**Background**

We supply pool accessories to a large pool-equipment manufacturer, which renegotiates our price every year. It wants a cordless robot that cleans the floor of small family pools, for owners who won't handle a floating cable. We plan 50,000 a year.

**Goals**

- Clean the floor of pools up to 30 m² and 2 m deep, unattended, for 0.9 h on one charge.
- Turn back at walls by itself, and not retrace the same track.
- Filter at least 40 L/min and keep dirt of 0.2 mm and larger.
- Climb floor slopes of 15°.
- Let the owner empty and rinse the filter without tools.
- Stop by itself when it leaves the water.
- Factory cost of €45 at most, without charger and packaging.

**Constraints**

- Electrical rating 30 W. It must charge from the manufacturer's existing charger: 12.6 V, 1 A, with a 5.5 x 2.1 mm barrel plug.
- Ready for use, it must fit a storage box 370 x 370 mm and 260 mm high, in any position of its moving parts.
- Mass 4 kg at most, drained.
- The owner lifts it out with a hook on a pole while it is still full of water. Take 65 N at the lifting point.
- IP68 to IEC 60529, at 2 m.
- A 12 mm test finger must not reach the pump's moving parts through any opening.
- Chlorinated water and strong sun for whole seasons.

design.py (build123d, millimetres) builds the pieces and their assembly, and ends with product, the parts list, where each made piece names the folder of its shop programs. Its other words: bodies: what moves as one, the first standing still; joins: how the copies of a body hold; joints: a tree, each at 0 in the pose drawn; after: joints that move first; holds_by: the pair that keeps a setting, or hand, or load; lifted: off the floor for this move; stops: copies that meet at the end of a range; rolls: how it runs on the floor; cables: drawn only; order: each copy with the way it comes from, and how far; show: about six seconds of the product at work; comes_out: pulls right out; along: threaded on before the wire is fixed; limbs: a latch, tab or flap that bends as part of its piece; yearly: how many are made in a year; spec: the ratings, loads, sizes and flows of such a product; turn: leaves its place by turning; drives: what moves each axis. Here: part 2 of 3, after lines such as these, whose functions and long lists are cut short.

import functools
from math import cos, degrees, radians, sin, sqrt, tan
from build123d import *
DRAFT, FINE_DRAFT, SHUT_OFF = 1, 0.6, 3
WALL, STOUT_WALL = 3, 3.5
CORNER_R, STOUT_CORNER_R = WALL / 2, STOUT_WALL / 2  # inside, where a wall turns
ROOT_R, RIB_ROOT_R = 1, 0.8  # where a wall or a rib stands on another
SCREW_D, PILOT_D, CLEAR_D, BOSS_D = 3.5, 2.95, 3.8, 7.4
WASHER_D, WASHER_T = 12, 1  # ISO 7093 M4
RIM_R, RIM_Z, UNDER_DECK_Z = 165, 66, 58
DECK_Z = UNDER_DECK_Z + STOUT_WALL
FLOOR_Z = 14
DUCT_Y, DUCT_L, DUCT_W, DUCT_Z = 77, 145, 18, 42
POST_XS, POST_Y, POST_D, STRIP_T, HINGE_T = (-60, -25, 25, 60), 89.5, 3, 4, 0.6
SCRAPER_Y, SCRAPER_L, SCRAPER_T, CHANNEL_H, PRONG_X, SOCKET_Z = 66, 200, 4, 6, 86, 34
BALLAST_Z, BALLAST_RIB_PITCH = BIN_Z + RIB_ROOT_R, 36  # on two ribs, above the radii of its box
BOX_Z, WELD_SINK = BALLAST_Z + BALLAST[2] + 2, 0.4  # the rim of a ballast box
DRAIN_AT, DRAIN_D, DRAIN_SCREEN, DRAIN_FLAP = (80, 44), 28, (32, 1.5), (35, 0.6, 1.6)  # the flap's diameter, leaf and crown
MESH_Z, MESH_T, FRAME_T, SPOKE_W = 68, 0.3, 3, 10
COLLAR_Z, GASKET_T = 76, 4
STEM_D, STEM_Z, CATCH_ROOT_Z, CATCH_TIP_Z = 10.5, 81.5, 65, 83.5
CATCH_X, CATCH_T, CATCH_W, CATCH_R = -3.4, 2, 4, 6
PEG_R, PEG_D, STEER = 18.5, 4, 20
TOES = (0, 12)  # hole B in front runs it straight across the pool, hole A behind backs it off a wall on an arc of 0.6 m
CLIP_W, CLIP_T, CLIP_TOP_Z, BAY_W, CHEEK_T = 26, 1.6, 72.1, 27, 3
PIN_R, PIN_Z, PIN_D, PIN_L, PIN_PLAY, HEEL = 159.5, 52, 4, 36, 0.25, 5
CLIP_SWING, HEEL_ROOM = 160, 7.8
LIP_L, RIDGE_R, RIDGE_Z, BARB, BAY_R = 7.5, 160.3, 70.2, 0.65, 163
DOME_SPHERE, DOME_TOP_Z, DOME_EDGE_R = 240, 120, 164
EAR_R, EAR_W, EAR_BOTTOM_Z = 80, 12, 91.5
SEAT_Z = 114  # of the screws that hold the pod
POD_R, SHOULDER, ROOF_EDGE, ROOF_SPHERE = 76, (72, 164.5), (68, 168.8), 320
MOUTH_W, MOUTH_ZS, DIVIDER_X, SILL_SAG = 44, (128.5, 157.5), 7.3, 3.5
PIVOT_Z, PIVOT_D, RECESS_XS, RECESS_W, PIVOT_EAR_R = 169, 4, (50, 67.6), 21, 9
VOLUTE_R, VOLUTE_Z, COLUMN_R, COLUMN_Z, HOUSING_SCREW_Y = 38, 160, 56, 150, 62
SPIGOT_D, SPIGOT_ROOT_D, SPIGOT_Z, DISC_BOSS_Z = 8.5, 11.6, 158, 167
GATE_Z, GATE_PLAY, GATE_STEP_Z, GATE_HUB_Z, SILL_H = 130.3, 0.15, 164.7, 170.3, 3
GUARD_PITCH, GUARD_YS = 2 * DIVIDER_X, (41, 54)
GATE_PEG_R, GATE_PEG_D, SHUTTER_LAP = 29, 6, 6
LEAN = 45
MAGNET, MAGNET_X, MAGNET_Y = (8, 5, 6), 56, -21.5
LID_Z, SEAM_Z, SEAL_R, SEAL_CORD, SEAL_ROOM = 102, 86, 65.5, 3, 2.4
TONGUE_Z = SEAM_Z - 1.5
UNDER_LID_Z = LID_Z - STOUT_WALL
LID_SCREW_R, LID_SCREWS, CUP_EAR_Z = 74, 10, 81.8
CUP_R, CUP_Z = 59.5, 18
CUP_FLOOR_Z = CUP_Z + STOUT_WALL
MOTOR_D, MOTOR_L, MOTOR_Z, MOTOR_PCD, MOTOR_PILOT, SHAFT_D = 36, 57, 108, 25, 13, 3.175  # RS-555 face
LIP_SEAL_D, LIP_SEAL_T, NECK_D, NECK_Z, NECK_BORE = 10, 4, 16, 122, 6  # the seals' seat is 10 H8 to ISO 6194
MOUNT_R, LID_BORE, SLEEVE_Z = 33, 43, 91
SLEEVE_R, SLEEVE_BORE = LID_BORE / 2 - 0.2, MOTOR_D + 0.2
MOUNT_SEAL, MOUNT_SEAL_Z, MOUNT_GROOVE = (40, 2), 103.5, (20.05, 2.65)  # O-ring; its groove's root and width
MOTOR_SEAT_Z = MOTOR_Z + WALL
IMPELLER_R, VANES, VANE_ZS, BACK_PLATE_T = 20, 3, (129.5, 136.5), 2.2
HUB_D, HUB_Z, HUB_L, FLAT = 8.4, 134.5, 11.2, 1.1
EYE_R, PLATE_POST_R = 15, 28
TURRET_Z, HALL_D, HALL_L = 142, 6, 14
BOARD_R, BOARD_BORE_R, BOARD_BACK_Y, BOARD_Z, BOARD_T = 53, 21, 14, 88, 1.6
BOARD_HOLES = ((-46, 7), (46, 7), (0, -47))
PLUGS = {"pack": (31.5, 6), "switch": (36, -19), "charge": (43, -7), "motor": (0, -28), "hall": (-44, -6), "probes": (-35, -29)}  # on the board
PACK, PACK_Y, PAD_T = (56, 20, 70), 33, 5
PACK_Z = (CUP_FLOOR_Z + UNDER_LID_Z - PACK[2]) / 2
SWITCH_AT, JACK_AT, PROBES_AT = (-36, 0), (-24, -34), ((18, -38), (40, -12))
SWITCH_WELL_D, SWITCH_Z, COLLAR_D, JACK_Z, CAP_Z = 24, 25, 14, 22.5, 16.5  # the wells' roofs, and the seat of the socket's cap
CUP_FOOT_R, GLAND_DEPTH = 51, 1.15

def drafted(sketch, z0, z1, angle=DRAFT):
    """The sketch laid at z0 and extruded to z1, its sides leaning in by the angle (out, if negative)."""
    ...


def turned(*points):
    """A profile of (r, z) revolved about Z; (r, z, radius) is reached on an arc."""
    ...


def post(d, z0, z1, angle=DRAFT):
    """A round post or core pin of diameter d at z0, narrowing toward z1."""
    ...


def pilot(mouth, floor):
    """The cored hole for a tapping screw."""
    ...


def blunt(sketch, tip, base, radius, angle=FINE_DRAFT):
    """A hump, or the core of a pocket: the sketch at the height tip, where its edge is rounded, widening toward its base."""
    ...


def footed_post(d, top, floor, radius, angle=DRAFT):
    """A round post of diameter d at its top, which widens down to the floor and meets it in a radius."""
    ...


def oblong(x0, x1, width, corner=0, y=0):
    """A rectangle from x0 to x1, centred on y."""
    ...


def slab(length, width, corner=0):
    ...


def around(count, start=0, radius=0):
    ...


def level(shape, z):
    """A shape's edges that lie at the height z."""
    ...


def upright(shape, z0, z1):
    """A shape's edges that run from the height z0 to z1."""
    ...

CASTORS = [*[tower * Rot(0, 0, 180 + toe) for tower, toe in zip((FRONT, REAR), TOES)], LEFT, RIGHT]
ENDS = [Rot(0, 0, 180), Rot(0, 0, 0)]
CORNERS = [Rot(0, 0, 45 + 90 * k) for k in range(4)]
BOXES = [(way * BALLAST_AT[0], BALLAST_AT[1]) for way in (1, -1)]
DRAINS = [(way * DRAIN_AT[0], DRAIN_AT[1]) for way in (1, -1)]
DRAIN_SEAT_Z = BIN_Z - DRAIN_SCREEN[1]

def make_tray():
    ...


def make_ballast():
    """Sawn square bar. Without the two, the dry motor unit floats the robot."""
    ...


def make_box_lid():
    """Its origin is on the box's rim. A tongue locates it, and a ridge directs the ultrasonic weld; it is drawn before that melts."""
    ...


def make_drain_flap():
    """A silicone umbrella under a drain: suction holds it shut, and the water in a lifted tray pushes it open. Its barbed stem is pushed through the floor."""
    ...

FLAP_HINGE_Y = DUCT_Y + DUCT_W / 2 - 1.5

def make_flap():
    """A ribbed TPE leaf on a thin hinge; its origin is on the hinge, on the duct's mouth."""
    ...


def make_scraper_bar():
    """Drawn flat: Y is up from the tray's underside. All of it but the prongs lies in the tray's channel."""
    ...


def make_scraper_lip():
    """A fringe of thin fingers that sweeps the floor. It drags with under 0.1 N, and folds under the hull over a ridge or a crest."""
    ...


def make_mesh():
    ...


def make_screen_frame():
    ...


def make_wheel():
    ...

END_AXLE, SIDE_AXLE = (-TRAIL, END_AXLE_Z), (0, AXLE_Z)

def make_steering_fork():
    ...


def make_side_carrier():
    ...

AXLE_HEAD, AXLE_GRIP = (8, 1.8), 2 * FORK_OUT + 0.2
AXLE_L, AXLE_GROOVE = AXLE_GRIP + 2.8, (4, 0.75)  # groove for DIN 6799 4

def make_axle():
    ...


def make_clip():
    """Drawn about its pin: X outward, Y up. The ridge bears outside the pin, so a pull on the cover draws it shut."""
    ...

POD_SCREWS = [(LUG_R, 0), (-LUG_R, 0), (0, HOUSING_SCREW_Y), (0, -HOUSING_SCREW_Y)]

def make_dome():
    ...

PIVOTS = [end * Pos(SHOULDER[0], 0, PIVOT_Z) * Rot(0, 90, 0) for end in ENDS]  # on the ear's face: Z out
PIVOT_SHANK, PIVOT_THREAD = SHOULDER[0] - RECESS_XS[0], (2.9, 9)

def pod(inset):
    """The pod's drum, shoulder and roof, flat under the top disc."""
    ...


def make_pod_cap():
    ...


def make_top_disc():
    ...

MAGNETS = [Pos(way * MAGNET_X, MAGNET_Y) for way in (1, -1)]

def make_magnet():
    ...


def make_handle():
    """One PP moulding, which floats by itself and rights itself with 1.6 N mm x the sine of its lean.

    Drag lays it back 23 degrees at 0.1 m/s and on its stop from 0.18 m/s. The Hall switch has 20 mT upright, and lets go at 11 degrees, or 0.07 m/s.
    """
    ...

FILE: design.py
def make_pump_housing():
    """The volute, its two ducts and four columns that take the cap's screws."""
    floor, duct_w = MOUTH_ZS[0], MOUTH_W + 2 * WALL + 1
    with BuildPart() as housing:
        with around(1, 90):
            add(drafted(slab(2 * POD_R, duct_w), DOME_TOP_Z, VOLUTE_Z, FINE_DRAFT))
        add(pod(WALL + 0.3), mode=Mode.INTERSECT)
        add(post(2 * (POD_R - WALL - 0.5), DOME_TOP_Z, VOLUTE_Z, 0), mode=Mode.INTERSECT)
        add(post(2 * (VOLUTE_R + 3), DOME_TOP_Z, VOLUTE_Z, FINE_DRAFT))
        fillet(upright(housing, DOME_TOP_Z, VOLUTE_Z).filter_by(lambda edge: duct_w / 2 < abs(edge.center().Y) < VOLUTE_R), ROOT_R)
        with around(4, 45, COLUMN_R):
            add(post(13.4, DOME_TOP_Z, COLUMN_Z))
        with around(4, 45):
            add(drafted(oblong(VOLUTE_R, COLUMN_R, 2.2), DOME_TOP_Z, COLUMN_Z - 5, FINE_DRAFT))
        fillet(upright(housing, DOME_TOP_Z, COLUMN_Z - 5), ROOT_R)
        add(post(2 * VOLUTE_R + 3.8, DOME_TOP_Z, DOME_TOP_Z - WALL, 4))
        with around(4, 45, COLUMN_R):
            add(post(9, DOME_TOP_Z, COLUMN_Z - WALL), mode=Mode.SUBTRACT)
            add(post(CLEAR_D, COLUMN_Z - WALL, COLUMN_Z, 0), mode=Mode.SUBTRACT)
        with around(1, 90):
            add(blunt(slab(2 * POD_R + 10, MOUTH_W), floor, VOLUTE_Z, CORNER_R), mode=Mode.SUBTRACT)
        # Guide vanes that carry on the outlet's dividers, and the cored underside of each duct
        with BuildSketch(mode=Mode.PRIVATE) as under:
            Circle(POD_R - 2 * WALL - 0.6)
            Circle(VOLUTE_R + WALL, mode=Mode.SUBTRACT)
            Rectangle(MOUTH_W + 1, 2 * POD_R, mode=Mode.INTERSECT)
            fillet(under.vertices(), CORNER_R)
            with around(2, 90, HOUSING_SCREW_Y):
                Circle(BOSS_D / 2, mode=Mode.SUBTRACT)
        add(drafted(under.sketch, DOME_TOP_Z, floor - WALL, 3), mode=Mode.SUBTRACT)
        fillet(level(housing, floor - WALL), RIB_ROOT_R)
        with around(2, 90):
            for way in (1, -1):
                add(drafted(oblong(52, SHOULDER[0] - WALL - 0.3, 2, 0.9, way * DIVIDER_X), floor, MOUTH_ZS[1], FINE_DRAFT))
            # A second row, staggered, leaves gaps of 7 mm at most and keeps fingers from the impeller
            for k in (-1, 0, 1):
                add(drafted(oblong(*GUARD_YS, 2, 0.9, k * GUARD_PITCH), floor, MOUTH_ZS[1], FINE_DRAFT))
        duct_floors = housing.faces().filter_by(Plane.XY).filter_by_position(Axis.Z, floor - 0.1, floor + 0.1)
        fillet([edge for face in duct_floors for vane in face.inner_wires() for edge in vane.edges()], RIB_ROOT_R)
        add(post(2 * VOLUTE_R + 5, floor, floor + SILL_H, 20))  # a sill that laps the diverter's edge
        add(post(2 * VOLUTE_R, DOME_TOP_Z - WALL, VOLUTE_Z, -FINE_DRAFT), mode=Mode.SUBTRACT)
        with around(2, 90, HOUSING_SCREW_Y):
            add(pilot(DOME_TOP_Z, floor - 1), mode=Mode.SUBTRACT)
    return housing.part


def diverter_window():
    return Rot(0, 0, -90) * drafted(oblong(SHUTTER_LAP, VOLUTE_R + 2.5, 2 * VOLUTE_R + 5), MOUTH_ZS[0], SPIGOT_Z, SHUT_OFF)


def make_diverter():
    """Half a drum, which the swirl drags against one stop or the other. It opens one outlet as it shuts the other, so the swirl never fails."""
    r, low, under, top = VOLUTE_R - 0.7, GATE_Z, SPIGOT_Z, VOLUTE_Z
    tip, root, step = SPIGOT_D / 2 + GATE_PLAY, SPIGOT_ROOT_D / 2 + GATE_PLAY, GATE_STEP_Z - 0.4
    with BuildPart() as drum:
        # Its edge runs 1.2 from the volute and 1.8 over the plate; the hub's play lets it stray 0.9
        add(turned((r - 1.9, low), (r - 0.3, low), (r - 0.6, top), (0, top), (0, under), (r - 2.3, under)))
        fillet(level(drum, under), ROOT_R)
        with PolarLocations(0, 5, start_angle=14, angular_range=152, endpoint=True):
            add(drafted(oblong(r - 13, r - 1.2, 1.8, 0.5), under + 0.5, low + 1, FINE_DRAFT))
        fillet(drum.edges(Select.NEW).filter_by(lambda edge: edge.center().Z > low + 1.1), RIB_ROOT_R)
        add(diverter_window(), mode=Mode.SUBTRACT)
        # The hub bears on both steps of the cap's spigot
        add(post(SPIGOT_ROOT_D + 4.4, top, GATE_HUB_Z))
        with Locations((GATE_PEG_R, 0)):
            add(post(GATE_PEG_D, top, top + 6))
        fillet(level(drum, top).sort_by(SortBy.RADIUS)[:2], RIB_ROOT_R)
        add(turned((0, under), (tip, under), (tip + 0.07, step), (root, step), (root + 0.07, GATE_HUB_Z), (0, GATE_HUB_Z)), mode=Mode.SUBTRACT)
        with Locations((GATE_PEG_R, 0)):
            add(post(GATE_PEG_D / 2, under, top + 4.5), mode=Mode.SUBTRACT)
    return drum.part


def make_chamber_plate():
    """The volute's floor, with a bell mouth for the pump's eye. Its three screws also hold the motor's mount."""
    top, under, r = MOUTH_ZS[0], MOUTH_ZS[0] - WALL, VOLUTE_R - 0.2
    with BuildPart() as plate:
        add(turned((EYE_R + 1.5, top - 4), (EYE_R + 3.3, top - 4), (EYE_R + 3.5, under), (r, under), (r, top - 0.8), (r - 0.8, top), (EYE_R, top), (EYE_R + 0.1, top - 2)))
        with around(3, 90, PLATE_POST_R):
            add(post(12, under, MOTOR_SEAT_Z))
            add(post(8, top, MOTOR_SEAT_Z + WALL), mode=Mode.SUBTRACT)
            add(post(CLEAR_D, MOTOR_SEAT_Z, top, 0), mode=Mode.SUBTRACT)
    return plate.part


IMPELLER_TOP_Z = HUB_Z + HUB_L


def shaft_flat(grow=0):
    with BuildSketch() as section:
        Circle(SHAFT_D / 2 + grow)
        add(oblong(FLAT + grow, SHAFT_D, SHAFT_D * 2), mode=Mode.SUBTRACT)
    return section.sketch


def make_impeller():
    """Straight radial vanes, so that it pumps either way round. They are low, and reach well past the eye, so that no water turns back into them."""
    tips, back = VANE_ZS
    top = back + BACK_PLATE_T
    with BuildPart() as impeller:
        # Hub and vanes, with a radius in every corner, trimmed to the rim and to the eye
        with BuildSketch(mode=Mode.PRIVATE) as star:
            Circle(HUB_D / 2)
            with around(VANES):
                add(oblong(0, IMPELLER_R + 2, 2))
            fillet(star.vertices().filter_by(lambda v: Vector(v).length < 5), ROOT_R)
        add(drafted(star.sketch, back, tips))
        add(post(2 * IMPELLER_R + 10, back, top, 0))
        fillet(level(impeller, back).filter_by(lambda edge: edge.length < 2 * IMPELLER_R), RIB_ROOT_R)
        add(turned((0, HUB_Z), (5, HUB_Z), (EYE_R - 3, tips), (IMPELLER_R - 0.25, tips), (IMPELLER_R, back), (IMPELLER_R, top), (0, top)), mode=Mode.INTERSECT)
        # The hub goes on above the back plate, along the shaft's flat
        add(footed_post(HUB_D, IMPELLER_TOP_Z, top, RIB_ROOT_R))
        add(drafted(shaft_flat(0.03), HUB_Z, IMPELLER_TOP_Z, 0), mode=Mode.SUBTRACT)
    return impeller.part


def lid_ear():
    with BuildPart() as ear:
        add(drafted(oblong(SEAL_R - 6, EAR_R + EAR_W / 2 + 0.3, EAR_W + 0.6, 4), SEAM_Z, LID_Z))
        add(drafted(oblong(SEAL_R + 2.5, EAR_R + EAR_W, 20), SEAM_Z, EAR_BOTTOM_Z), mode=Mode.SUBTRACT)
        add(drafted(oblong(SEAL_R + 2.6, EAR_R + EAR_W / 2 - 1.7, EAR_W - 3.4, 2), EAR_BOTTOM_Z, UNDER_LID_Z), mode=Mode.SUBTRACT)
        with Locations((EAR_R, 0)):
            add(post(CLEAR_D, UNDER_LID_Z, LID_Z, 0), mode=Mode.SUBTRACT)
    return ear.part


MOTOR_SCREWS = [(0, MOTOR_PCD / 2), (0, -MOTOR_PCD / 2)]
MOTOR_CLEAR_D = 3.3
SEAL_TOP_Z = NECK_Z - 1.5
SEAL_SEAT_Z = SEAL_TOP_Z - 2 * LIP_SEAL_T
PILOT_Z, EDGE = MOTOR_Z + 3.3, 0.4
# The mount's turned faces: outside from the neck down, inside from the sleeve's mouth up
MOUNT_WET = [(NECK_BORE / 2, NECK_Z), (NECK_D / 2 - EDGE, NECK_Z), (NECK_D / 2, NECK_Z - EDGE), (NECK_D / 2, MOTOR_SEAT_Z + EDGE), (NECK_D / 2 + EDGE, MOTOR_SEAT_Z),
             (MOUNT_R - EDGE, MOTOR_SEAT_Z), (MOUNT_R, MOTOR_SEAT_Z - EDGE), (MOUNT_R, MOTOR_Z)]
MOUNT_DRY = [(SLEEVE_R + EDGE, MOTOR_Z), (SLEEVE_R, MOTOR_Z - EDGE), (SLEEVE_R, SLEEVE_Z + 1.5), (SLEEVE_R - 0.5, SLEEVE_Z)]
MOUNT_BORE = [(SLEEVE_BORE / 2 + EDGE, SLEEVE_Z), (SLEEVE_BORE / 2, SLEEVE_Z + EDGE), (SLEEVE_BORE / 2, MOTOR_Z), (MOTOR_PILOT / 2 + EDGE, MOTOR_Z), (MOTOR_PILOT / 2 + 0.03, MOTOR_Z + EDGE),
              (MOTOR_PILOT / 2 + 0.03, PILOT_Z), (LIP_SEAL_D / 2 + EDGE, PILOT_Z), (LIP_SEAL_D / 2, SEAL_SEAT_Z), (LIP_SEAL_D / 2, SEAL_TOP_Z), (NECK_BORE / 2, SEAL_TOP_Z)]


def make_motor_mount():
    """Aluminium between the motor and the water that flows to the pump. With paste in the sleeve, the motor's 12 W of loss warm it by about 20 K."""
    root, width = MOUNT_GROOVE
    low, high = MOUNT_SEAL_Z - width / 2, MOUNT_SEAL_Z + width / 2
    with BuildPart() as mount:
        add(turned(*MOUNT_WET, *MOUNT_DRY, *MOUNT_BORE))
        add(turned((root, low), (SLEEVE_R + 1, low), (SLEEVE_R + 1, high), (root, high)), mode=Mode.SUBTRACT)
        with Locations([(x, y, MOTOR_SEAT_Z) for x, y in MOTOR_SCREWS]):
            Hole(MOTOR_CLEAR_D / 2)
        with around(3, 90, PLATE_POST_R):
            add(post(CLEAR_D, MOTOR_Z, MOTOR_SEAT_Z, 0), mode=Mode.SUBTRACT)
    return mount.part


def make_sealed_lid():
    bore = LID_BORE / 2
    with BuildPart() as lid:
        # The tongue on its rim presses the main seal
        add(turned((0, TONGUE_Z), (SEAL_R + 1.7, TONGUE_Z), (SEAL_R + 1.4, LID_Z - 1), (SEAL_R + 0.4, LID_Z), (0, LID_Z)))
        with around(4, 45):
            add(lid_ear())
        with around(LID_SCREWS, 90):
            add(drafted(oblong(SEAL_R, LID_SCREW_R, 3), SEAM_Z, SEAM_Z + 11))
        with around(1, 90):  # a flat for the gate
            add(drafted(oblong(LID_SCREW_R, LID_SCREW_R + BOSS_D / 2 + 0.2, 3.4), SEAM_Z, SEAM_Z + 2.8, 0))
        with around(LID_SCREWS, 90, LID_SCREW_R):
            add(post(BOSS_D, SEAM_Z, SEAM_Z + 11.5))
            add(pilot(SEAM_Z, SEAM_Z + 9.5), mode=Mode.SUBTRACT)
        add(post(2 * (SEAL_R - 1.5), TONGUE_Z, UNDER_LID_Z), mode=Mode.SUBTRACT)
        # The collar in which the motor's mount seals, with a lead-in for the O-ring and three bosses
        add(post(2 * (bore + WALL + 0.2), LID_Z, MOTOR_Z))
        with around(3, 90):
            add(drafted(oblong(bore, PLATE_POST_R + BOSS_D / 2, BOSS_D, BOSS_D / 2), LID_Z, MOTOR_Z))
        add(turned((0, UNDER_LID_Z), (bore, UNDER_LID_Z), (bore + 0.08, MOTOR_Z - 1.8), (bore + 0.8, MOTOR_Z), (0, MOTOR_Z)), mode=Mode.SUBTRACT)
        with around(3, 90, PLATE_POST_R):
            add(pilot(MOTOR_Z, UNDER_LID_Z + 1.8), mode=Mode.SUBTRACT)
        # The turret brings the Hall switch up to the handle's magnet
        with Locations((MAGNET_X, 0)):
            add(turned((0, LID_Z), (7.2, LID_Z), (5.4, TURRET_Z - 0.5), (4.9, TURRET_Z), (0, TURRET_Z)))
            add(turned((0, UNDER_LID_Z), (4.7, UNDER_LID_Z), (HALL_D / 2 + 0.15, TURRET_Z - 12), (HALL_D / 2 + 0.05, TURRET_Z - 2), (0, TURRET_Z - 2)), mode=Mode.SUBTRACT)
        # Bosses for the board
        with Locations(BOARD_HOLES):
            add(post(BOSS_D - 0.4, BOARD_Z, UNDER_LID_Z, -DRAFT))
            add(pilot(BOARD_Z, UNDER_LID_Z + 1.5), mode=Mode.SUBTRACT)
    return lid.part


SEAL_FLOOR_Z, GROOVE_CORNER_R = TONGUE_Z - SEAL_ROOM, 0.6  # the O-ring's groove has its corners to ISO 3601-2
SHELF_Z = SEAL_FLOOR_Z - STOUT_WALL
PROBE_D, PROBE_PITCH, PROBE_L, PROBE_PLAIN, PROBE_HEAD, PROBE_SLOT = 4, 0.7, 11, 2.5, (10, 2.2), 1  # M4
TAG_T = 0.5


def make_sealed_cup():
    foot = CUP_R - (SEAM_Z - CUP_Z) * tan(radians(DRAFT))
    with BuildPart() as cup:
        add(turned((0, CUP_Z), (foot - 5, CUP_Z), (foot, CUP_Z + 5, 5), (CUP_R, SHELF_Z), (SEAL_R + 4, SHELF_Z), (SEAL_R + 4.2, SEAM_Z), (SEAL_R - 4, SEAM_Z),
                   (SEAL_R - 4.2, SEAL_FLOOR_Z), (CUP_R - STOUT_WALL, SEAL_FLOOR_Z), (foot - STOUT_WALL, CUP_FLOOR_Z + 2), (foot - STOUT_WALL - 2, CUP_FLOOR_Z, -2), (0, CUP_FLOOR_Z)))
        # The shelf, rounded on both sides of its turn from the wall, and on the inside of its turn to the rim
        fillet([level(cup, SHELF_Z).sort_by(SortBy.RADIUS)[0], level(cup, SEAL_FLOOR_Z).sort_by(SortBy.RADIUS)[1]], CORNER_R)
        fillet(level(cup, SEAL_FLOOR_Z).sort_by(SortBy.RADIUS)[0], STOUT_WALL)
        with around(LID_SCREWS, 90):
            add(drafted(oblong(SEAL_R - 2, LID_SCREW_R + 4.2, 10, 3.5), SEAM_Z, CUP_EAR_Z, FINE_DRAFT))
        beside_ears = upright(cup, CUP_EAR_Z, SEAM_Z).filter_by(GeomType.LINE, reverse=True)
        under_ears = level(cup, CUP_EAR_Z).filter_by(lambda edge: edge.distance_to((0, 0, CUP_EAR_Z)) < SEAL_R + 4.2 and edge.length > 9)
        fillet(beside_ears + under_ears, RIB_ROOT_R)
        with around(LID_SCREWS, 90, LID_SCREW_R):
            add(post(CLEAR_D, CUP_EAR_Z, SEAM_Z, 0), mode=Mode.SUBTRACT)
        add(turned((SEAL_R - 2, SEAL_FLOOR_Z), (SEAL_R + 2, SEAL_FLOOR_Z), (SEAL_R + 2.1, SEAM_Z), (SEAL_R - 2.1, SEAM_Z)), mode=Mode.SUBTRACT)
        fillet(level(cup, SEAL_FLOOR_Z).sort_by(SortBy.RADIUS)[-2:], GROOVE_CORNER_R)
        # The pack's cradle
        with BuildSketch(mode=Mode.PRIVATE) as cradle:
            with Locations((0, PACK_Y)):
                SlotOverall(PACK[0] + 4.8, PACK[1] + 4.8)
                SlotOverall(PACK[0] + 0.4, PACK[1] + 0.4, mode=Mode.SUBTRACT)
        add(drafted(cradle.sketch, CUP_FLOOR_Z, CUP_FLOOR_Z + 24, FINE_DRAFT))
        # The switch and the socket lie in wells, and the cover stands on four feet
        with around(4):
            add(drafted(oblong(CUP_FOOT_R - 1.3, CUP_FOOT_R + 1.3, 18, 1), CUP_Z, FLOOR_Z))
        with Locations(SWITCH_AT):
            add(post(SWITCH_WELL_D + 2 * STOUT_WALL, CUP_FLOOR_Z, SWITCH_Z + STOUT_WALL))
        with Locations(JACK_AT):
            add(post(COLLAR_D + 2 * STOUT_WALL, CUP_FLOOR_Z, JACK_Z + STOUT_WALL))
            add(post(COLLAR_D + 4.4, CUP_Z, CAP_Z))
        fillet(level(cup, CUP_FLOOR_Z).filter_by(lambda edge: edge.length < 2 * foot), ROOT_R)
        fillet(level(cup, CUP_Z).filter_by(lambda edge: edge.length < 2 * foot), RIB_ROOT_R)
        with Locations(SWITCH_AT):
            add(post(SWITCH_WELL_D, SWITCH_Z, CUP_Z, -DRAFT), mode=Mode.SUBTRACT)
            add(post(12.2, SWITCH_Z, SWITCH_Z + STOUT_WALL, 0), mode=Mode.SUBTRACT)
        with Locations(JACK_AT):
            add(post(COLLAR_D, JACK_Z, CAP_Z, -FINE_DRAFT), mode=Mode.SUBTRACT)
            add(post(8.2, JACK_Z, JACK_Z + STOUT_WALL, 0), mode=Mode.SUBTRACT)
        fillet([level(cup, z).sort_by(SortBy.RADIUS)[-1] for z in (SWITCH_Z, JACK_Z)], CORNER_R)
        with Locations(PROBES_AT):
            add(post(PROBE_D + 0.2, CUP_Z, CUP_FLOOR_Z, 0), mode=Mode.SUBTRACT)
            add(post(PROBE_D + 3.7, CUP_Z, CUP_Z + GLAND_DEPTH, 0), mode=Mode.SUBTRACT)
    return cup.part


def make_gasket():
    """Closed-cell foam under the cup's shelf, squeezed by a third. It seals the screen's collar and holds it down."""
    with BuildPart() as gasket:
        with BuildSketch():
            Circle(CUP_R + 8)
            Circle(CUP_R + CORNER_R - 0.2, mode=Mode.SUBTRACT)
        extrude(amount=GASKET_T)
    return gasket.part


def make_probe():
    r, (head_d, head_h) = PROBE_D / 2, PROBE_HEAD
    with BuildPart() as probe:
        add(turned((0, -PROBE_L), (r - 0.4, -PROBE_L), (r, 0.4 - PROBE_L), (r, 0), (head_d / 2, 0), (head_d / 2, head_h - 0.6), (head_d / 2 - 0.6, head_h), (0, head_h)))
        with Locations((0, 0, head_h)):
            Box(2 * head_d, PROBE_SLOT, 2 * PROBE_SLOT, mode=Mode.SUBTRACT)
    return probe.part


def make_socket_cap():
    """A silicone plug for the well of the charging socket, with a tab to pull it by."""
    r = COLLAR_D / 2
    with BuildPart() as cap:
        add(turned((0, 0), (r + 2.5, 0), (r + 2.5, 2), (0, 2)))
        add(drafted(oblong(0, r + 9, 7, 3.5), 0, 2, 0))
        add(turned((r - 1.6, -3.5), (r - 0.2, -3.5), (r + 0.3, -2.7), (r + 0.35, 0), (r - 1.8, 0)))
    return cap.part


def board_outline():
    with BuildSketch() as sketch:
        Circle(BOARD_R)
        add(oblong(-BOARD_R, BOARD_R, BOARD_R, 0, BOARD_BACK_Y + BOARD_R / 2), mode=Mode.SUBTRACT)
        Circle(BOARD_BORE_R, mode=Mode.SUBTRACT)
        fillet(sketch.vertices().filter_by(lambda v: v.Y > 1), 2)
    return sketch.sketch


def make_board():
    with BuildPart() as board:
        extrude(board_outline(), BOARD_T)
        with Locations(BOARD_HOLES):
            Hole(CLEAR_D / 2)
    return board.part


PAD_SIZE = (PACK[0] - 4, PACK[1] - 4, 6)


def make_pad():
    with BuildPart() as pad:
        extrude(slab(*PAD_SIZE), PAD_T)
    return pad.part


# Bought parts

def pan_head(d, height):
    with BuildPart() as head:
        add(turned((0, 0), (d / 2, 0), (d / 2, 0.5 * height), (0.3 * d, height, 0.6 * d), (0, height)))
        for turn in (0, 90):
            with Locations(Pos(0, 0, height) * Rot(0, 0, turn)):
                Box(0.5 * d, 0.12 * d, height, mode=Mode.SUBTRACT)
    return head.part


def make_tapping_screw(length):
    r = SCREW_D / 2
    with BuildPart() as screw:
        add(pan_head(6.6, 2.9))
        add(turned((0, -length), (0.35, -length), (r, 2.8 - length), (r, 0), (0, 0)))
    return screw.part


def make_motor_screw():
    with BuildPart() as screw:
        add(pan_head(5.6, 2.4))
        add(post(3, 0, -8, 0))
    return screw.part


def make_pivot_screw():
    d, length = PIVOT_THREAD
    tip = -PIVOT_SHANK - length
    with BuildPart() as screw:
        add(pan_head(8.5, 2.4))
        add(turned((0, tip), (0.6, tip), (d / 2, tip + 1.5), (d / 2, -PIVOT_SHANK), (PIVOT_D / 2, -PIVOT_SHANK), (PIVOT_D / 2, 0), (0, 0)))
    return screw.part


def make_ring(bore, outside, height):
    with BuildPart() as ring:
        add(turned((bore / 2, 0), (outside / 2, 0), (outside / 2, height), (bore / 2, height)))
    return ring.part


def make_o_ring(bore, cord):
    with BuildPart() as ring:
        Torus((bore + cord) / 2, cord / 2)
    return ring.part


def make_nut(d, flats, height, collar=0):
    with BuildPart() as nut:
        with BuildSketch():
            RegularPolygon(flats / 2, 6, major_radius=False)
        extrude(amount=height)
        if collar:
            add(post(flats - 0.3, height, height + collar, 14))
        Hole(d / 2)
    return nut.part


def make_e_clip():
    with BuildPart() as clip:
        with BuildSketch():
            Circle(4.5)
            Circle(AXLE_GROOVE[0] / 2, mode=Mode.SUBTRACT)
            Polygon((0, -1.7), (1.2, -1.7), (5, -2.2), (5, 2.2), (1.2, 1.7), (0, 1.7), align=None, mode=Mode.SUBTRACT)
        extrude(amount=0.7)
    return clip.part


def make_pin(d, length, end):
    with BuildPart() as pin:
        add(post(d, 0, length, 0))
        chamfer(pin.edges().filter_by(GeomType.CIRCLE), end)
    return pin.part


MOTOR_TAGS = [(-13, 0), (13, 0)]


def make_motor():
    with BuildPart() as motor:
        add(turned((0, -MOTOR_L - 4), (5, -MOTOR_L - 4), (5, -MOTOR_L), (MOTOR_D / 2, -MOTOR_L), (MOTOR_D / 2, -1), (MOTOR_D / 2 - 1, 0),
                   (MOTOR_PILOT / 2, 0), (MOTOR_PILOT / 2, 3), (0, 3)))
        add(post(SHAFT_D + 0.06, 3, -MOTOR_L, 0), mode=Mode.SUBTRACT)
        with Locations(MOTOR_SCREWS):
            add(post(3, 0, -6, 0), mode=Mode.SUBTRACT)
        with Locations(MOTOR_TAGS):
            add(drafted(slab(0.6, 4), -MOTOR_L, -MOTOR_L - 7, 0))
    return motor.part


def make_motor_shaft():
    """A thin thimble covers its thread and flat while it is pushed through the seals."""
    shoulder, thread = HUB_Z - MOTOR_Z, IMPELLER_TOP_Z - MOTOR_Z - 0.5
    with BuildPart() as shaft:
        add(turned((0, thread), (1.5, thread), (1.5, thread + 5.4), (1.2, thread + 6), (0, thread + 6)))
        add(drafted(oblong(FLAT, SHAFT_D, SHAFT_D), thread, thread + 6, 0), mode=Mode.SUBTRACT)
        add(turned((0, -MOTOR_L), (SHAFT_D / 2, -MOTOR_L), (SHAFT_D / 2, thread - 0.4), (1.5, thread), (0, thread)))
        add(drafted(oblong(FLAT, SHAFT_D, 2 * SHAFT_D), shoulder, thread, 0), mode=Mode.SUBTRACT)
    return shaft.part


def make_pack():
    length, cell, height = PACK
    with BuildPart() as pack:
        with BuildSketch():
            with GridLocations((length - cell) / 2, 0, 3, 1):
                Circle(cell / 2)
            Rectangle(length - cell, cell - 2)
        extrude(amount=height)
    return pack.part


def make_switch():
    """Its body stands above z = 0, its M12 bush and button below."""
    with BuildPart() as switch:
        add(turned((0, -10.5), (4, -10.5), (4, -7.5), (6, -7.5), (6, 0), (8.5, 0), (8.5, 16), (0, 16)))
        with GridLocations(8, 0, 2, 1):
            add(drafted(slab(0.6, 3), 16, 22, 0))
    return switch.part


def make_boot():
    with BuildPart() as boot:
        add(make_nut(12, 16, 4))
        add(turned((6, 4), (7.3, 4), (7, 6.5), (4.5, 9, 2.5), (0, 9), (0, 7.6), (4.5, 7.6), (6, 5.5)))
    return boot.part


def make_drain_screen():
    """Cloth in a moulded rim; the cloth is drawn as a plain sheet"""
    r, height = DRAIN_SCREEN[0] / 2, DRAIN_SCREEN[1]
    with BuildPart() as screen:
        add(turned((DRAIN_D / 2, 0), (r - 0.3, 0), (r, 0.3), (r, height), (0, height), (0, height - MESH_T), (DRAIN_D / 2, height - MESH_T)))
    return screen.part


def make_solder_tag():
    with BuildPart() as tag:
        with BuildSketch():
            Circle(4)
            add(oblong(-9, 0, 3))
            Circle(PROBE_D / 2 + 0.15, mode=Mode.SUBTRACT)
        extrude(amount=TAG_T)
        add(drafted(oblong(-9, TAG_T - 9, 3), 0, 6, 0))
    return tag.part


def make_jack():
    with BuildPart() as jack:
        add(turned((0, -13), (3.25, -13), (3.25, -8), (4, -8), (4, 0), (5, 0), (5, 2), (2.85, 2), (2.85, -7), (1.05, -7), (1.05, 1), (0, 1)))
    return jack.part


# Where the copies stand

UPWARD = Rot(180, 0, 0)
AXLES = [castor * Pos(0, *axle) * Rot(0, turn, 0) for castor, axle, turn in zip(CASTORS, (END_AXLE, END_AXLE, SIDE_AXLE, SIDE_AXLE), (-90, -90, 90, 90))]
CLIPS = [corner * Pos(PIN_R, 0, PIN_Z) * Rot(90, 0, 0) for corner in CORNERS]
SCRAPERS = [end * Pos(0, SCRAPER_Y, FLOOR_Z) * Rot(90, 0, 0) for end in ENDS]
FLAPS = [end * Pos(0, FLAP_HINGE_Y, DUCT_Z) for end in ENDS]
HANDLE = Pos(0, 0, PIVOT_Z) * Rot(90 - LEAN, 0, 0)
BOARD = Pos(0, 0, BOARD_Z) * Rot(0, 180, 0)


def circle_of(count, start, radius, z):
    return [Rot(0, 0, start + 360 / count * k) * Pos(radius, 0, z) for k in range(count)]


def at(points, z):
    return [Pos(x, y, z) for x, y in points]


if __name__ == "__main__":
    ballast, box_lid, drain_screen, drain_flap = make_ballast(), make_box_lid(), make_drain_screen(), make_drain_flap()
    flap, bar, lip, pad = make_flap(), make_scraper_bar(), make_scraper_lip(), make_pad()
    steering_fork, side_carrier, wheel, axle, e_clip = make_steering_fork(), make_side_carrier(), make_wheel(), make_axle(), make_e_clip()
    clip, clip_pin, magnet, pivot_screw = make_clip(), make_pin(PIN_D, PIN_L, 0.4), make_magnet(), make_pivot_screw()
    screw = make_tapping_screw(13)
    lip_seal, bonded_washer, motor_screw = make_ring(SHAFT_D, LIP_SEAL_D, LIP_SEAL_T), make_ring(3.6, 7.5, 1), make_motor_screw()
    probe, probe_seal, solder_tag, probe_nut = make_probe(), make_o_ring(PROBE_D, 1.5), make_solder_tag(), make_nut(PROBE_D, 7, 3.2, 1.8)
    assembly = Compound(children=[
        Pos() * make_tray(),  # Tray-1
        *[place * ballast for place in at(BOXES, BALLAST_Z)],  # Ballast
        *[place * box_lid for place in at(BOXES, BOX_Z)],  # Ballast lid
        *[place * drain_screen for place in at(DRAINS, DRAIN_SEAT_Z)],  # Drain screen
        *[place * UPWARD * drain_flap for place in at(DRAINS, FLOOR_Z)],  # Drain flap
        *[place * flap for place in FLAPS],  # Inlet flap
        *[place * bar for place in SCRAPERS],  # Scraper bar
        *[place * lip for place in SCRAPERS],  # Scraper lip
        *[castor * steering_fork for castor in CASTORS[:2]],  # Steering fork
        *[castor * side_carrier for castor in CASTORS[2:]],  # Side carrier
        *[place * wheel for place in AXLES],  # Wheel
        *[place * Pos(0, 0, AXLE_GRIP / 2) * axle for place in AXLES],  # Axle
        *[place * Pos(0, 0, -AXLE_GRIP / 2 - 0.72) * e_clip for place in AXLES],  # Axle E-clip
        Pos() * make_screen_frame(),  # Screen frame-1
        Pos() * make_mesh(),  # Filter mesh-1
        *[place * clip for place in CLIPS],  # Clip
        *[place * Pos(0, 0, -PIN_L / 2) * clip_pin for place in CLIPS],  # Clip pin
        Pos() * make_dome(),  # Dome-1
        Pos() * make_pod_cap(),  # Pod cap-1
        Pos() * make_top_disc(),  # Top disc-1
        Pos() * make_diverter(),  # Diverter-1
        Pos(0, 0, SPIGOT_Z - WASHER_T) * make_ring(4.3, WASHER_D, WASHER_T),  # Washer-1
        Pos(0, 0, SPIGOT_Z - WASHER_T) * UPWARD * make_tapping_screw(19),  # Diverter screw-1
        Pos() * make_pump_housing(),  # Pump housing-1
        HANDLE * make_handle(),  # Handle-1
        *[HANDLE * place * magnet for place in MAGNETS],  # Magnet
        *[place * pivot_screw for place in PIVOTS],  # Pivot screw
        Pos() * make_sealed_lid(),  # Sealed lid-1
        Pos() * make_motor_mount(),  # Motor mount-1
        Pos(0, 0, MOUNT_SEAL_Z) * make_o_ring(*MOUNT_SEAL),  # Mount O-ring-1
        *[Pos(0, 0, SEAL_SEAT_Z + k * LIP_SEAL_T) * lip_seal for k in range(2)],  # Shaft seal
        Pos(0, 0, MOTOR_Z) * make_motor(),  # Pump motor-1
        Pos(0, 0, MOTOR_Z) * make_motor_shaft(),  # Motor shaft-1
        *[place * bonded_washer for place in at(MOTOR_SCREWS, MOTOR_SEAT_Z)],  # Sealing washer
        *[place * motor_screw for place in at(MOTOR_SCREWS, MOTOR_SEAT_Z + 1)],  # Patch-locked motor screw
        Pos(MAGNET_X, 0, TURRET_Z - 2 - HALL_L) * make_pin(HALL_D, HALL_L, 0.4),  # Hall sensor-1
        BOARD * make_board(),  # Control board-1
        Pos() * make_sealed_cup(),  # Sealed cup-1
        Pos(0, 0, SHELF_Z - GASKET_T) * make_gasket(),  # Screen gasket-1
        Pos(0, 0, SEAL_FLOOR_Z + SEAL_ROOM / 2) * make_o_ring(2 * SEAL_R - SEAL_CORD, SEAL_CORD),  # Main O-ring-1
        Pos(0, PACK_Y, PACK_Z) * make_pack(),  # Battery pack-1
        *[Pos(0, PACK_Y, z) * pad for z in (CUP_FLOOR_Z, UNDER_LID_Z - PAD_T)],  # Battery pad
        Pos(*SWITCH_AT, SWITCH_Z + STOUT_WALL) * make_switch(),  # Power switch-1

        Pos(*SWITCH_AT, SWITCH_Z) * UPWARD * make_boot(),  # Switch boot-1
        Pos(*JACK_AT, JACK_Z) * UPWARD * make_jack(),  # Charging socket-1
        Pos(*JACK_AT, JACK_Z + STOUT_WALL) * make_nut(8, 13, 4),  # Socket nut-1
        Pos(*JACK_AT, CAP_Z) * UPWARD * make_socket_cap(),  # Socket cap-1
        *[place * UPWARD * probe for place in at(PROBES_AT, CUP_Z)],  # Water probe
        *[place * probe_seal for place in at(PROBES_AT, CUP_Z + GLAND_DEPTH / 2)],  # Probe O-ring
        *[place * solder_tag for place in at(PROBES_AT, CUP_FLOOR_Z)],  # Solder tag
        *[place * probe_nut for place in at(PROBES_AT, CUP_FLOOR_Z + TAG_T)],  # Probe nut
        Pos() * make_chamber_plate(),  # Chamber plate-1
        Pos() * make_impeller(),  # Impeller-1
        Pos(0, 0, IMPELLER_TOP_Z) * make_nut(3, 5.5, 2.4, 1.6),  # Impeller nut-1
        *[place * UPWARD * screw for place in at(BOARD_HOLES, BOARD_Z - BOARD_T)],  # Screw
        *[place * UPWARD * screw for place in circle_of(LID_SCREWS, 90, LID_SCREW_R, CUP_EAR_Z)],  # Screw
        *[place * screw for place in circle_of(3, 90, PLATE_POST_R, MOTOR_SEAT_Z + WALL)],  # Screw
        *[place * UPWARD * screw for place in circle_of(4, 45, COLUMN_R, COLUMN_Z - WALL)],  # Screw
        *[place * UPWARD * screw for place in at(POD_SCREWS, SEAT_Z)],  # Screw
        *[place * UPWARD * screw for place in circle_of(4, 45, EAR_R, UNDER_LID_Z)],  # Screw
    ])


def made(folder, material, finish):
    return {"folder": folder, "material": material, "finish": finish}


def bought(name, finish, **more):
    return {"bought": name, "finish": finish, **more}


def thread(male, d, pitch, start, end):
    return {"male": male, "d": d, "pitch": pitch, "from": start, "to": end}


def copies(name, first, last=None):
    return [f"{name}-{k}" for k in range(first, (last or first) + 1)]


def put(names, way, travel):
    return {"put": [names] if isinstance(names, str) else names, "from": way, "travel": travel}


def point(place, *local):
    return [round(v, 3) for v in (place * Pos(*local)).position]


def way_of(place, *local):
    return [round(a - b, 4) for a, b in zip(point(place, *local), point(place, 0, 0, 0))]


UP, DOWN = [0, 0, 1], [0, 0, -1]
POD_BLUE, GREY, BLACK, STEEL = "#0aa5f2 plastic", "#9aa3aa plastic", "black plastic", "stainless steel"
MOTOR = "brushed DC motor RS-555, 12 V 30 W, 2700 rpm, 0.065 N m, with EMI capacitors and a stainless D shaft"
WHEELS = ["front wheel", "rear wheel", "left wheel", "right wheel"]
FORKS = ["Steering fork-1", "Steering fork-2", "Side carrier-1", "Side carrier-2"]
BOARD_SCREWS, SEAM_SCREWS, PLATE_SCREWS = copies("Screw", 1, 3), copies("Screw", 4, 13), copies("Screw", 14, 16)
COLUMN_SCREWS, CAP_SCREWS, EAR_SCREWS = copies("Screw", 17, 20), copies("Screw", 21, 24), copies("Screw", 25, 28)
CLIPS_OPEN = {f"clip {k}": CLIP_SWING for k in range(1, 5)}
CATCH_PRESS, PEG_DROP = 5, 6  # to free a fork, and to draw its peg out of the deck
HOOK_LIFT, HOOK_ROOT = 12, (RIM_R - PIN_R - CLIP_T / 2, 5)


def hooks(angle):
    return {f"hook {k}": angle for k in range(1, 5)}


def both_ends(name, value):
    return {f"{end} {name}": value for end in ("front", "rear")}


def wire(d, colour, *stations):
    return {"d": d, "finish": f"{colour} plastic", "through": [["cover", list(place), list(way)] for place, way in stations]}


def plug(name, offset=0, drop=0):
    """A point under a plug's pin, on the wire that leaves it downward."""
    x, y = PLUGS[name]
    return point(BOARD, x + offset, y, BOARD_T + drop), DOWN


def loop_round(r, start, far, back, high, low):
    """A service loop about the motor: out along an arc, down round a bend, and back."""
    def station(angle, z, way):
        place = Rot(0, 0, angle) * Pos(r, 0, z)
        return point(place, 0, 0, 0), way_of(place, *way)

    bend = degrees((high - low) / 2 / r)
    return [station(start, high, (0, 1, 0)), station(far, high, (0, 1, 0)), station(far + bend, (high + low) / 2, DOWN),
            station(far, low, (0, -1, 0)), station(back, low, (0, -1, 0))]


XT30, MINI_FIT, VH, XH, PH = 5, 5.5, 3.96, 2.5, 2  # from pin to pin of each plug
BY_MESH = (77, 92)
POLES = ((-0.5, "red"), (0.5, "black"))
TAG_Z, SWITCH_TAG_Z, JACK_TAG_Z = MOTOR_Z - MOTOR_L - 5, SWITCH_Z + STOUT_WALL + 20, JACK_Z + 13

product = {
    "name": "Cordless pool cleaning robot",
    "yearly": 50000,
    "pieces": {
        "Tray": made("tray", "ASA", GREY),
        "Ballast": made("ballast", "mild steel S235", "zinc steel"),
        "Ballast lid": made("ballast_lid", "ASA", GREY),
        "Drain flap": made("drain_flap", "silicone", "black rubber"),
        "Inlet flap": made("inlet_flap", "TPE", "dark grey rubber"),
        "Scraper bar": made("scraper_bar", "PP", BLACK),
        "Scraper lip": made("scraper_lip", "TPE", "black rubber"),
        "Steering fork": made("steering_fork", "acetal (POM)", BLACK),
        "Side carrier": made("side_carrier", "acetal (POM)", BLACK),
        "Wheel": made("wheel", "acetal (POM)", BLACK),
        "Axle": made("axle", "stainless steel 316", STEEL),
        "Screen frame": made("screen_frame", "PP", POD_BLUE),
        "Filter mesh": made("filter_mesh", "fabric", "#1670e8 fabric"),  # polyester, 180 micron; drawn as a plain sheet
        "Clip": made("clip", "acetal (POM)", BLACK),
        "Dome": made("dome", "PC", "clear #0050ff plastic"),
        "Pod cap": made("pod_cap", "ASA", POD_BLUE),
        "Top disc": made("top_disc", "ASA", POD_BLUE),
        "Handle": made("handle", "PP", POD_BLUE),  # a UV-stabilised grade
        "Pump housing": made("pump_housing", "ABS", BLACK),
        "Diverter": made("diverter", "acetal (POM)", BLACK),
        "Chamber plate": made("chamber_plate", "ABS", BLACK),
        "Impeller": made("impeller", "PP-GF30", BLACK),
        "Sealed lid": made("sealed_lid", "PC-ABS", "#1288f0 plastic"),
        "Sealed cup": made("sealed_cup", "PC-ABS", "#1288f0 plastic"),
        "Motor mount": made("motor_mount", "aluminium 6061-T6", "anodised aluminium"),
        "Screen gasket": made("screen_gasket", "foam", "black foam"),
        "Water probe": {**made("water_probe", "stainless steel 316", STEEL), "threads": [thread(True, PROBE_D, PROBE_PITCH, [0, 0, -PROBE_PLAIN], [0, 0, -PROBE_L])]},
        "Socket cap": made("socket_cap", "silicone", "black rubber"),
        "Battery pad": made("battery_pad", "foam", "black foam"),
        "Control board": made("control_board", "FR4", "green"),
        "Pump motor": bought(MOTOR, "zinc steel", grams=245, threads=[thread(False, 3, 0.5, [x, y, 0], [x, y, -6]) for x, y in MOTOR_SCREWS]),
        "Motor shaft": bought(MOTOR, STEEL, grams=6, threads=[thread(True, 3, 0.5, [0, 0, IMPELLER_TOP_Z - MOTOR_Z - 0.5], [0, 0, IMPELLER_TOP_Z - MOTOR_Z + 5.5])]),
        "Battery pack": bought("Li-ion battery pack 3S1P 18650, 11.1 V 2.6 Ah, with protection board and thermistor", "blue plastic", grams=160),
        "Hall sensor": bought("omnipolar Hall switch 5 V, 10 mT, in a potted 6 mm barrel, with lead", BLACK, grams=3),
        "Power switch": bought("latching push switch 12 V 5 A, M12 bush", BLACK, grams=8, threads=[thread(True, 12, 0.75, [0, 0, 0], [0, 0, -7.5])]),
        "Switch boot": bought("silicone sealing boot with M12 x 0.75 nut", "black rubber", grams=3, threads=[thread(False, 12, 0.75, [0, 0, 0], [0, 0, 4])]),
        "Charging socket": {"bought": "JACK 5.5x2.1"},
        "Socket nut": {"bought": "ISO4035 M8x1"},
        "Shaft seal": bought("rotary lip seal 3.175 x 10 x 4, FKM, greased", "black rubber", material="rubber FKM", grams=0.5),
        "Sealing washer": bought("bonded sealing washer M3, stainless and EPDM", STEEL, grams=0.2),
        "Main O-ring": bought(f"ORING {2 * SEAL_R - SEAL_CORD:g}x{SEAL_CORD}", "black rubber", material="rubber EPDM"),
        "Mount O-ring": bought("ORING {}x{}".format(*MOUNT_SEAL), "black rubber", material="rubber EPDM"),
        "Probe O-ring": bought(f"ORING {PROBE_D}x1.5", "black rubber", material="rubber EPDM"),
        "Solder tag": bought("solder tag M4, tinned brass", "tin", grams=0.3),
        "Clip pin": bought(f"grooved pin ISO 8742 {PIN_D} x {PIN_L}, stainless", STEEL, material="stainless steel 316"),  # 4.2 over its middle grooves; drawn plain
        "Magnet": bought("ferrite block magnet Y30, {0} x {2} x {1}, magnetised through the {1}".format(*MAGNET), "dark grey plastic", grams=1.2),
        "Drain screen": bought(f"filter disc {DRAIN_SCREEN[0]} mm, 180 micron polyester in an ABS rim", BLACK, material="ABS"),
        "Pivot screw": bought("shoulder screw for plastics, 4 x 22 with thread 2.9 x 9, stainless A4", STEEL, material="stainless steel 316",
                              threads=[thread(True, PIVOT_THREAD[0], -1.3, [0, 0, -PIVOT_SHANK], [0, 0, -PIVOT_SHANK - PIVOT_THREAD[1]])]),
        **{name: bought(size, STEEL, material="stainless steel 316") for name, size in {
            "Screw": "TAPPING 3.5x13", "Diverter screw": "TAPPING 3.5x19", "Patch-locked motor screw": "ISO7045 M3x8",
            "Washer": "washer ISO 7093 M4", "Impeller nut": "ISO10511 M3", "Probe nut": "ISO10511 M4", "Axle E-clip": "DIN6799 4"}.items()},
    },
    "bodies": {
        "chassis": ["Tray-1"],
        "cover": ["Dome-1", "Pod cap-1", "Top disc-1", "Washer-1", "Diverter screw-1", "Pump housing-1", *copies("Pivot screw", 1, 2), "Sealed lid-1", "Motor mount-1", "Mount O-ring-1",
                  *copies("Shaft seal", 1, 2), "Pump motor-1", *copies("Sealing washer", 1, 2), *copies("Patch-locked motor screw", 1, 2), "Hall sensor-1", "Control board-1",
                  "Sealed cup-1", "Screen gasket-1", "Main O-ring-1", "Battery pack-1", *copies("Battery pad", 1, 2), "Power switch-1", "Switch boot-1", "Charging socket-1",
                  "Socket nut-1", "Socket cap-1", *copies("Water probe", 1, 2), *copies("Probe O-ring", 1, 2), *copies("Probe nut", 1, 2), "Chamber plate-1",
                  *copies("Solder tag", 1, 2), *copies("Screw", 1, 28)],
        "impeller": ["Motor shaft-1", "Impeller-1", "Impeller nut-1"],
        "diverter": ["Diverter-1"],
        "handle": ["Handle-1", *copies("Magnet", 1, 2)],
        "front fork": ["Steering fork-1", "Axle-1", "Axle E-clip-1"],
        "rear fork": ["Steering fork-2", "Axle-2", "Axle E-clip-2"],
        **{name: [f"Wheel-{k}"] for k, name in enumerate(WHEELS, 1)},
        **{f"clip {k}": [f"Clip-{k}", f"Clip pin-{k}"] for k in range(1, 5)},
    },
    "joins": [
        *[[f"Inlet flap-{k}", "Tray-1", "press"] for k in (1, 2)],  # stretched over barbed posts
        *[[f"Drain flap-{k}", "Tray-1", "press"] for k in (1, 2)],
        *[[f"{name}-{k}", "Tray-1", "weld"] for name in ("Drain screen", "Ballast lid") for k in (1, 2)],  # ultrasonic
        *[[f"Scraper lip-{k}", f"Scraper bar-{k}", "overmould"] for k in (1, 2)],
        *[[f"Scraper bar-{k}", "Tray-1", "snap"] for k in (1, 2)],
        *[[f"Side carrier-{k}", "Tray-1", "snap"] for k in (1, 2)],
        *[[f"Axle-{k}", name, "press"] for k, name in enumerate(FORKS, 1)],  # on a knurl under the head; drawn plain
        *[[f"Axle E-clip-{k}", f"Axle-{k}", "snap"] for k in range(1, 5)],
        *[[f"Clip pin-{k}", f"Clip-{k}", "press"] for k in range(1, 5)],
        *[[f"Shaft seal-{k}", "Motor mount-1", "press"] for k in (1, 2)],  # their rubber jackets are 0.2 oversize; drawn at size
        ["Screen frame-1", "Filter mesh-1", "overmould"],
        ["Screen frame-1", "Tray-1", "rests"],
        *[["Handle-1", f"Magnet-{k}", "overmould"] for k in (1, 2)],
        ["Hall sensor-1", "Sealed lid-1", "glue"],
        ["Socket cap-1", "Sealed cup-1", "press"],
        ["Charging socket-1", "Sealed cup-1", "glue"],  # potted from inside; the resin isn't drawn
        ["Battery pad-1", "Sealed cup-1", "glue"],  # self-adhesive
        ["Battery pad-2", "Sealed lid-1", "glue"],
        ["Screen gasket-1", "Sealed cup-1", "glue"],
    ],
    "joints": [
        {"name": "cover", "type": "slide", "on": "chassis", "moves": "cover", "at": [0, 0, RIM_Z], "axis": UP, "range": [0, 90], "comes_out": True, "after": CLIPS_OPEN, "holds_by": "hand"},
        {"name": "pump", "type": "hinge", "on": "cover", "moves": "impeller", "at": [0, 0, HUB_Z], "axis": UP},
        {"name": "diverter", "type": "hinge", "on": "cover", "moves": "diverter", "at": [0, 0, VOLUTE_Z], "axis": UP, "range": [0, 180], "holds_by": "load"},
        {"name": "handle", "type": "hinge", "on": "cover", "moves": "handle", "at": [0, 0, PIVOT_Z], "axis": [1, 0, 0], "range": [0, 2 * LEAN], "holds_by": "load"},
        # A fork is set by hand: press its catch, draw it down, turn it and push its peg into the hole or into groove C
        *[{"name": f"{end} steering", "type": "turn-slide", "on": "chassis", "moves": f"{end} fork", "at": point(castor, 0, 0, DECK_Z), "axis": UP,
           "range": {"slide": [-32, 0], "turn": [-180 - toe - STEER, 0]}, "after": {f"{end} catch": CATCH_PRESS, f"{end} steering.slide": -PEG_DROP},
           "comes_out": True, "lifted": True, "holds_by": [name, "Tray-1"]} for end, name, castor, toe in zip(("front", "rear"), FORKS, CASTORS, TOES)],
        *[{"name": name, "type": "hinge", "on": body, "moves": name, "at": point(place, 0, 0, 0), "axis": way_of(Rot(0, 0, toe), 1, 0, 0)}
          for name, body, place, toe in zip(WHEELS, ("front fork", "rear fork", "chassis", "chassis"), AXLES, (*TOES, 0, 0))],
        *[{"name": f"clip {k}", "type": "hinge", "on": "chassis", "moves": f"clip {k}", "at": point(place, 0, 0, 0), "axis": way_of(place, 0, 0, -1), "range": [0, CLIP_SWING],
           "after": {f"hook {k}": HOOK_LIFT}, "holds_by": [f"Clip-{k}", "Dome-1"]} for k, place in enumerate(CLIPS, 1)],
    ],
    "limbs": [
        *[{"name": f"hook {k}", "of": f"Clip-{k}", "box": [[-LIP_L, HOOK_ROOT[1], -CLIP_W], [LIP_L, CLIP_TOP_Z, CLIP_W]],
           "at": point(place, *HOOK_ROOT, 0), "axis": way_of(place, 0, 0, -1), "range": [0, HOOK_LIFT]} for k, place in enumerate(CLIPS, 1)],
        *[{"name": f"{end} flap", "of": f"Inlet flap-{k}", "box": [[-DUCT_L, -DUCT_W - 1, -1], [DUCT_L, -0.5, 5]],
           "at": point(place, 0, -0.5, HINGE_T / 2), "axis": way_of(place, -1, 0, 0), "range": [0, 60]} for k, (end, place) in enumerate(zip(("front", "rear"), FLAPS), 1)],
        *[{"name": f"{end} catch", "of": f"Steering fork-{k}", "box": [[-8, -CATCH_W, CATCH_ROOT_Z + 0.5], [CATCH_X + CATCH_T / 2 + 0.2, CATCH_W, CATCH_TIP_Z + 1]],
           "at": point(place, CATCH_X, 0, CATCH_ROOT_Z + 0.5), "axis": way_of(place, 0, 1, 0), "range": [0, CATCH_PRESS]} for k, (end, place) in enumerate(zip(("front", "rear"), CASTORS), 1)],
    ],
    "stops": [
        *[{"joint": "diverter", "at": angle, "between": ["Diverter-1", "Pod cap-1"]} for angle in (0, 180)],
        *[{"joint": "handle", "at": angle, "between": ["Handle-1", "Pod cap-1"]} for angle in (0, 2 * LEAN)],
        *[{"joint": f"{end} steering.slide", "at": 0, "between": [name, "Tray-1"]} for end, name in zip(("front", "rear"), FORKS)],
        *[{"joint": f"clip {k}", "at": CLIP_SWING, "between": [f"Clip-{k}", "Tray-1"]} for k in range(1, 5)],
        {"joint": "cover", "at": 0, "between": ["Dome-1", "Screen frame-1"]},
    ],
    "drives": [{"joint": "pump", "by": ["Pump motor-1", "Motor shaft-1"], "rated": 0.065, "peak": 0.2, "speed": 16200}],
    "rolls": {"along": [0, 1, 0], "wheels": [[name, f"Wheel-{k}"] for k, name in enumerate(WHEELS, 1)]},
    # Pack, 9 to 12.6 V, 2.7 A running and 8 A at stall: 20 AWG to plug J1 (XT30, 15 A), through a 4 A slow-blow fuse, which a stall opens, then out to the 5 A switch and back on J2 (Mini-Fit Jr, 9 A).
    # Switched rail: a bridge of four 35 A MOSFETs over one current shunt, which reaches the pump motor by J4 (VH, 10 A) and 20 AWG; and the 5 V regulator.
    # 5 V, 40 mA: the controller, the shunt's amplifier, the buzzer, the Hall switch on J5 (PH, 3 pins) and the water probes on J6 (PH, 2 pins), all 26 AWG.
    # Charger, 12.6 V 1 A: socket to J3 (XH), and through a diode that keeps the socket dead to the fused side of the pack.
    # No two plugs are alike. The leads to the cup are long enough to be plugged with it open. Their crimped housings aren't drawn
    # The switch cuts the drive; the controller stops it out of water, at a stall and on a flat pack.
    "cables": [
        *[wire(1.8, colour, plug("pack", side * XT30), plug("pack", side * XT30, 22), ((-39 - 5 * side, 15, 39), DOWN), ((-39 - 5 * side, 22, 32), (0, 1, 0)),
               ((-39 - 5 * side, 29, 39), UP), ((-PACK[0] / 2, PACK_Y, 60 + 5 * side), (1, 0, 0))) for side, colour in POLES],
        *[wire(1.8, "red", plug("switch", side * MINI_FIT), plug("switch", side * MINI_FIT, 14), *loop_round(39 + 3 * side, 228, 285, 220, 63, 50),
               ((SWITCH_AT[0] - 8 * side, SWITCH_AT[1] - 1.5, SWITCH_TAG_Z), (0, 1, 0))) for side, _ in POLES],
        *[wire(1.5, colour, plug("charge", side * XH), plug("charge", side * XH, 12), *loop_round(49 + 3 * side, 215, 280, 255, 58, 45),
               ((JACK_AT[0] + 4 * side, JACK_AT[1], JACK_TAG_Z), DOWN)) for side, colour in POLES],
        *[wire(1.8, colour, plug("motor", side * VH), plug("motor", side * VH, 22), ((x, -13, TAG_Z), (0, 1, 0)), ((x, -2, TAG_Z), (0, 1, 0)))
          for (side, colour), (x, _) in zip(POLES, MOTOR_TAGS[::-1])],
        *[wire(1.1, "yellow", plug("probes", side * PH), plug("probes", side * PH, 12), *loop_round(44 - 3 * side, 338, 372, 356, 60, 44),
               ((x - 8.75, y, CUP_FLOOR_Z + 6), DOWN)) for (side, _), (x, y) in zip(POLES, PROBES_AT[::-1])],
        wire(1.9, "grey", plug("hall"), plug("hall", 0, 10), ((49.3, -3, 70), (0.87, 0.5, 0)), ((BOARD_R + 1.5, 0, 77), UP), ((MAGNET_X, 0, UNDER_LID_Z), UP),
             ((MAGNET_X, 0, TURRET_Z - 2 - HALL_L), UP)),
    ],
    "order": [
        {"put": ["Tray-1"]},
        put(copies("Ballast", 1, 2), UP, 70),
        put(copies("Ballast lid", 1, 2), UP, 40),
        put(copies("Drain screen", 1, 2), UP, 60),
        put(copies("Drain flap", 1, 2), DOWN, 10),
        put(copies("Inlet flap", 1, 2), UP, 40),
        *[step for k in (1, 2) for step in (
            {"group": f"scraper {k}", "steps": [{"put": [f"Scraper bar-{k}"]}, put(f"Scraper lip-{k}", DOWN, 10)]},  # moulded on, not put on
            put(f"@scraper {k}", DOWN, 25))],
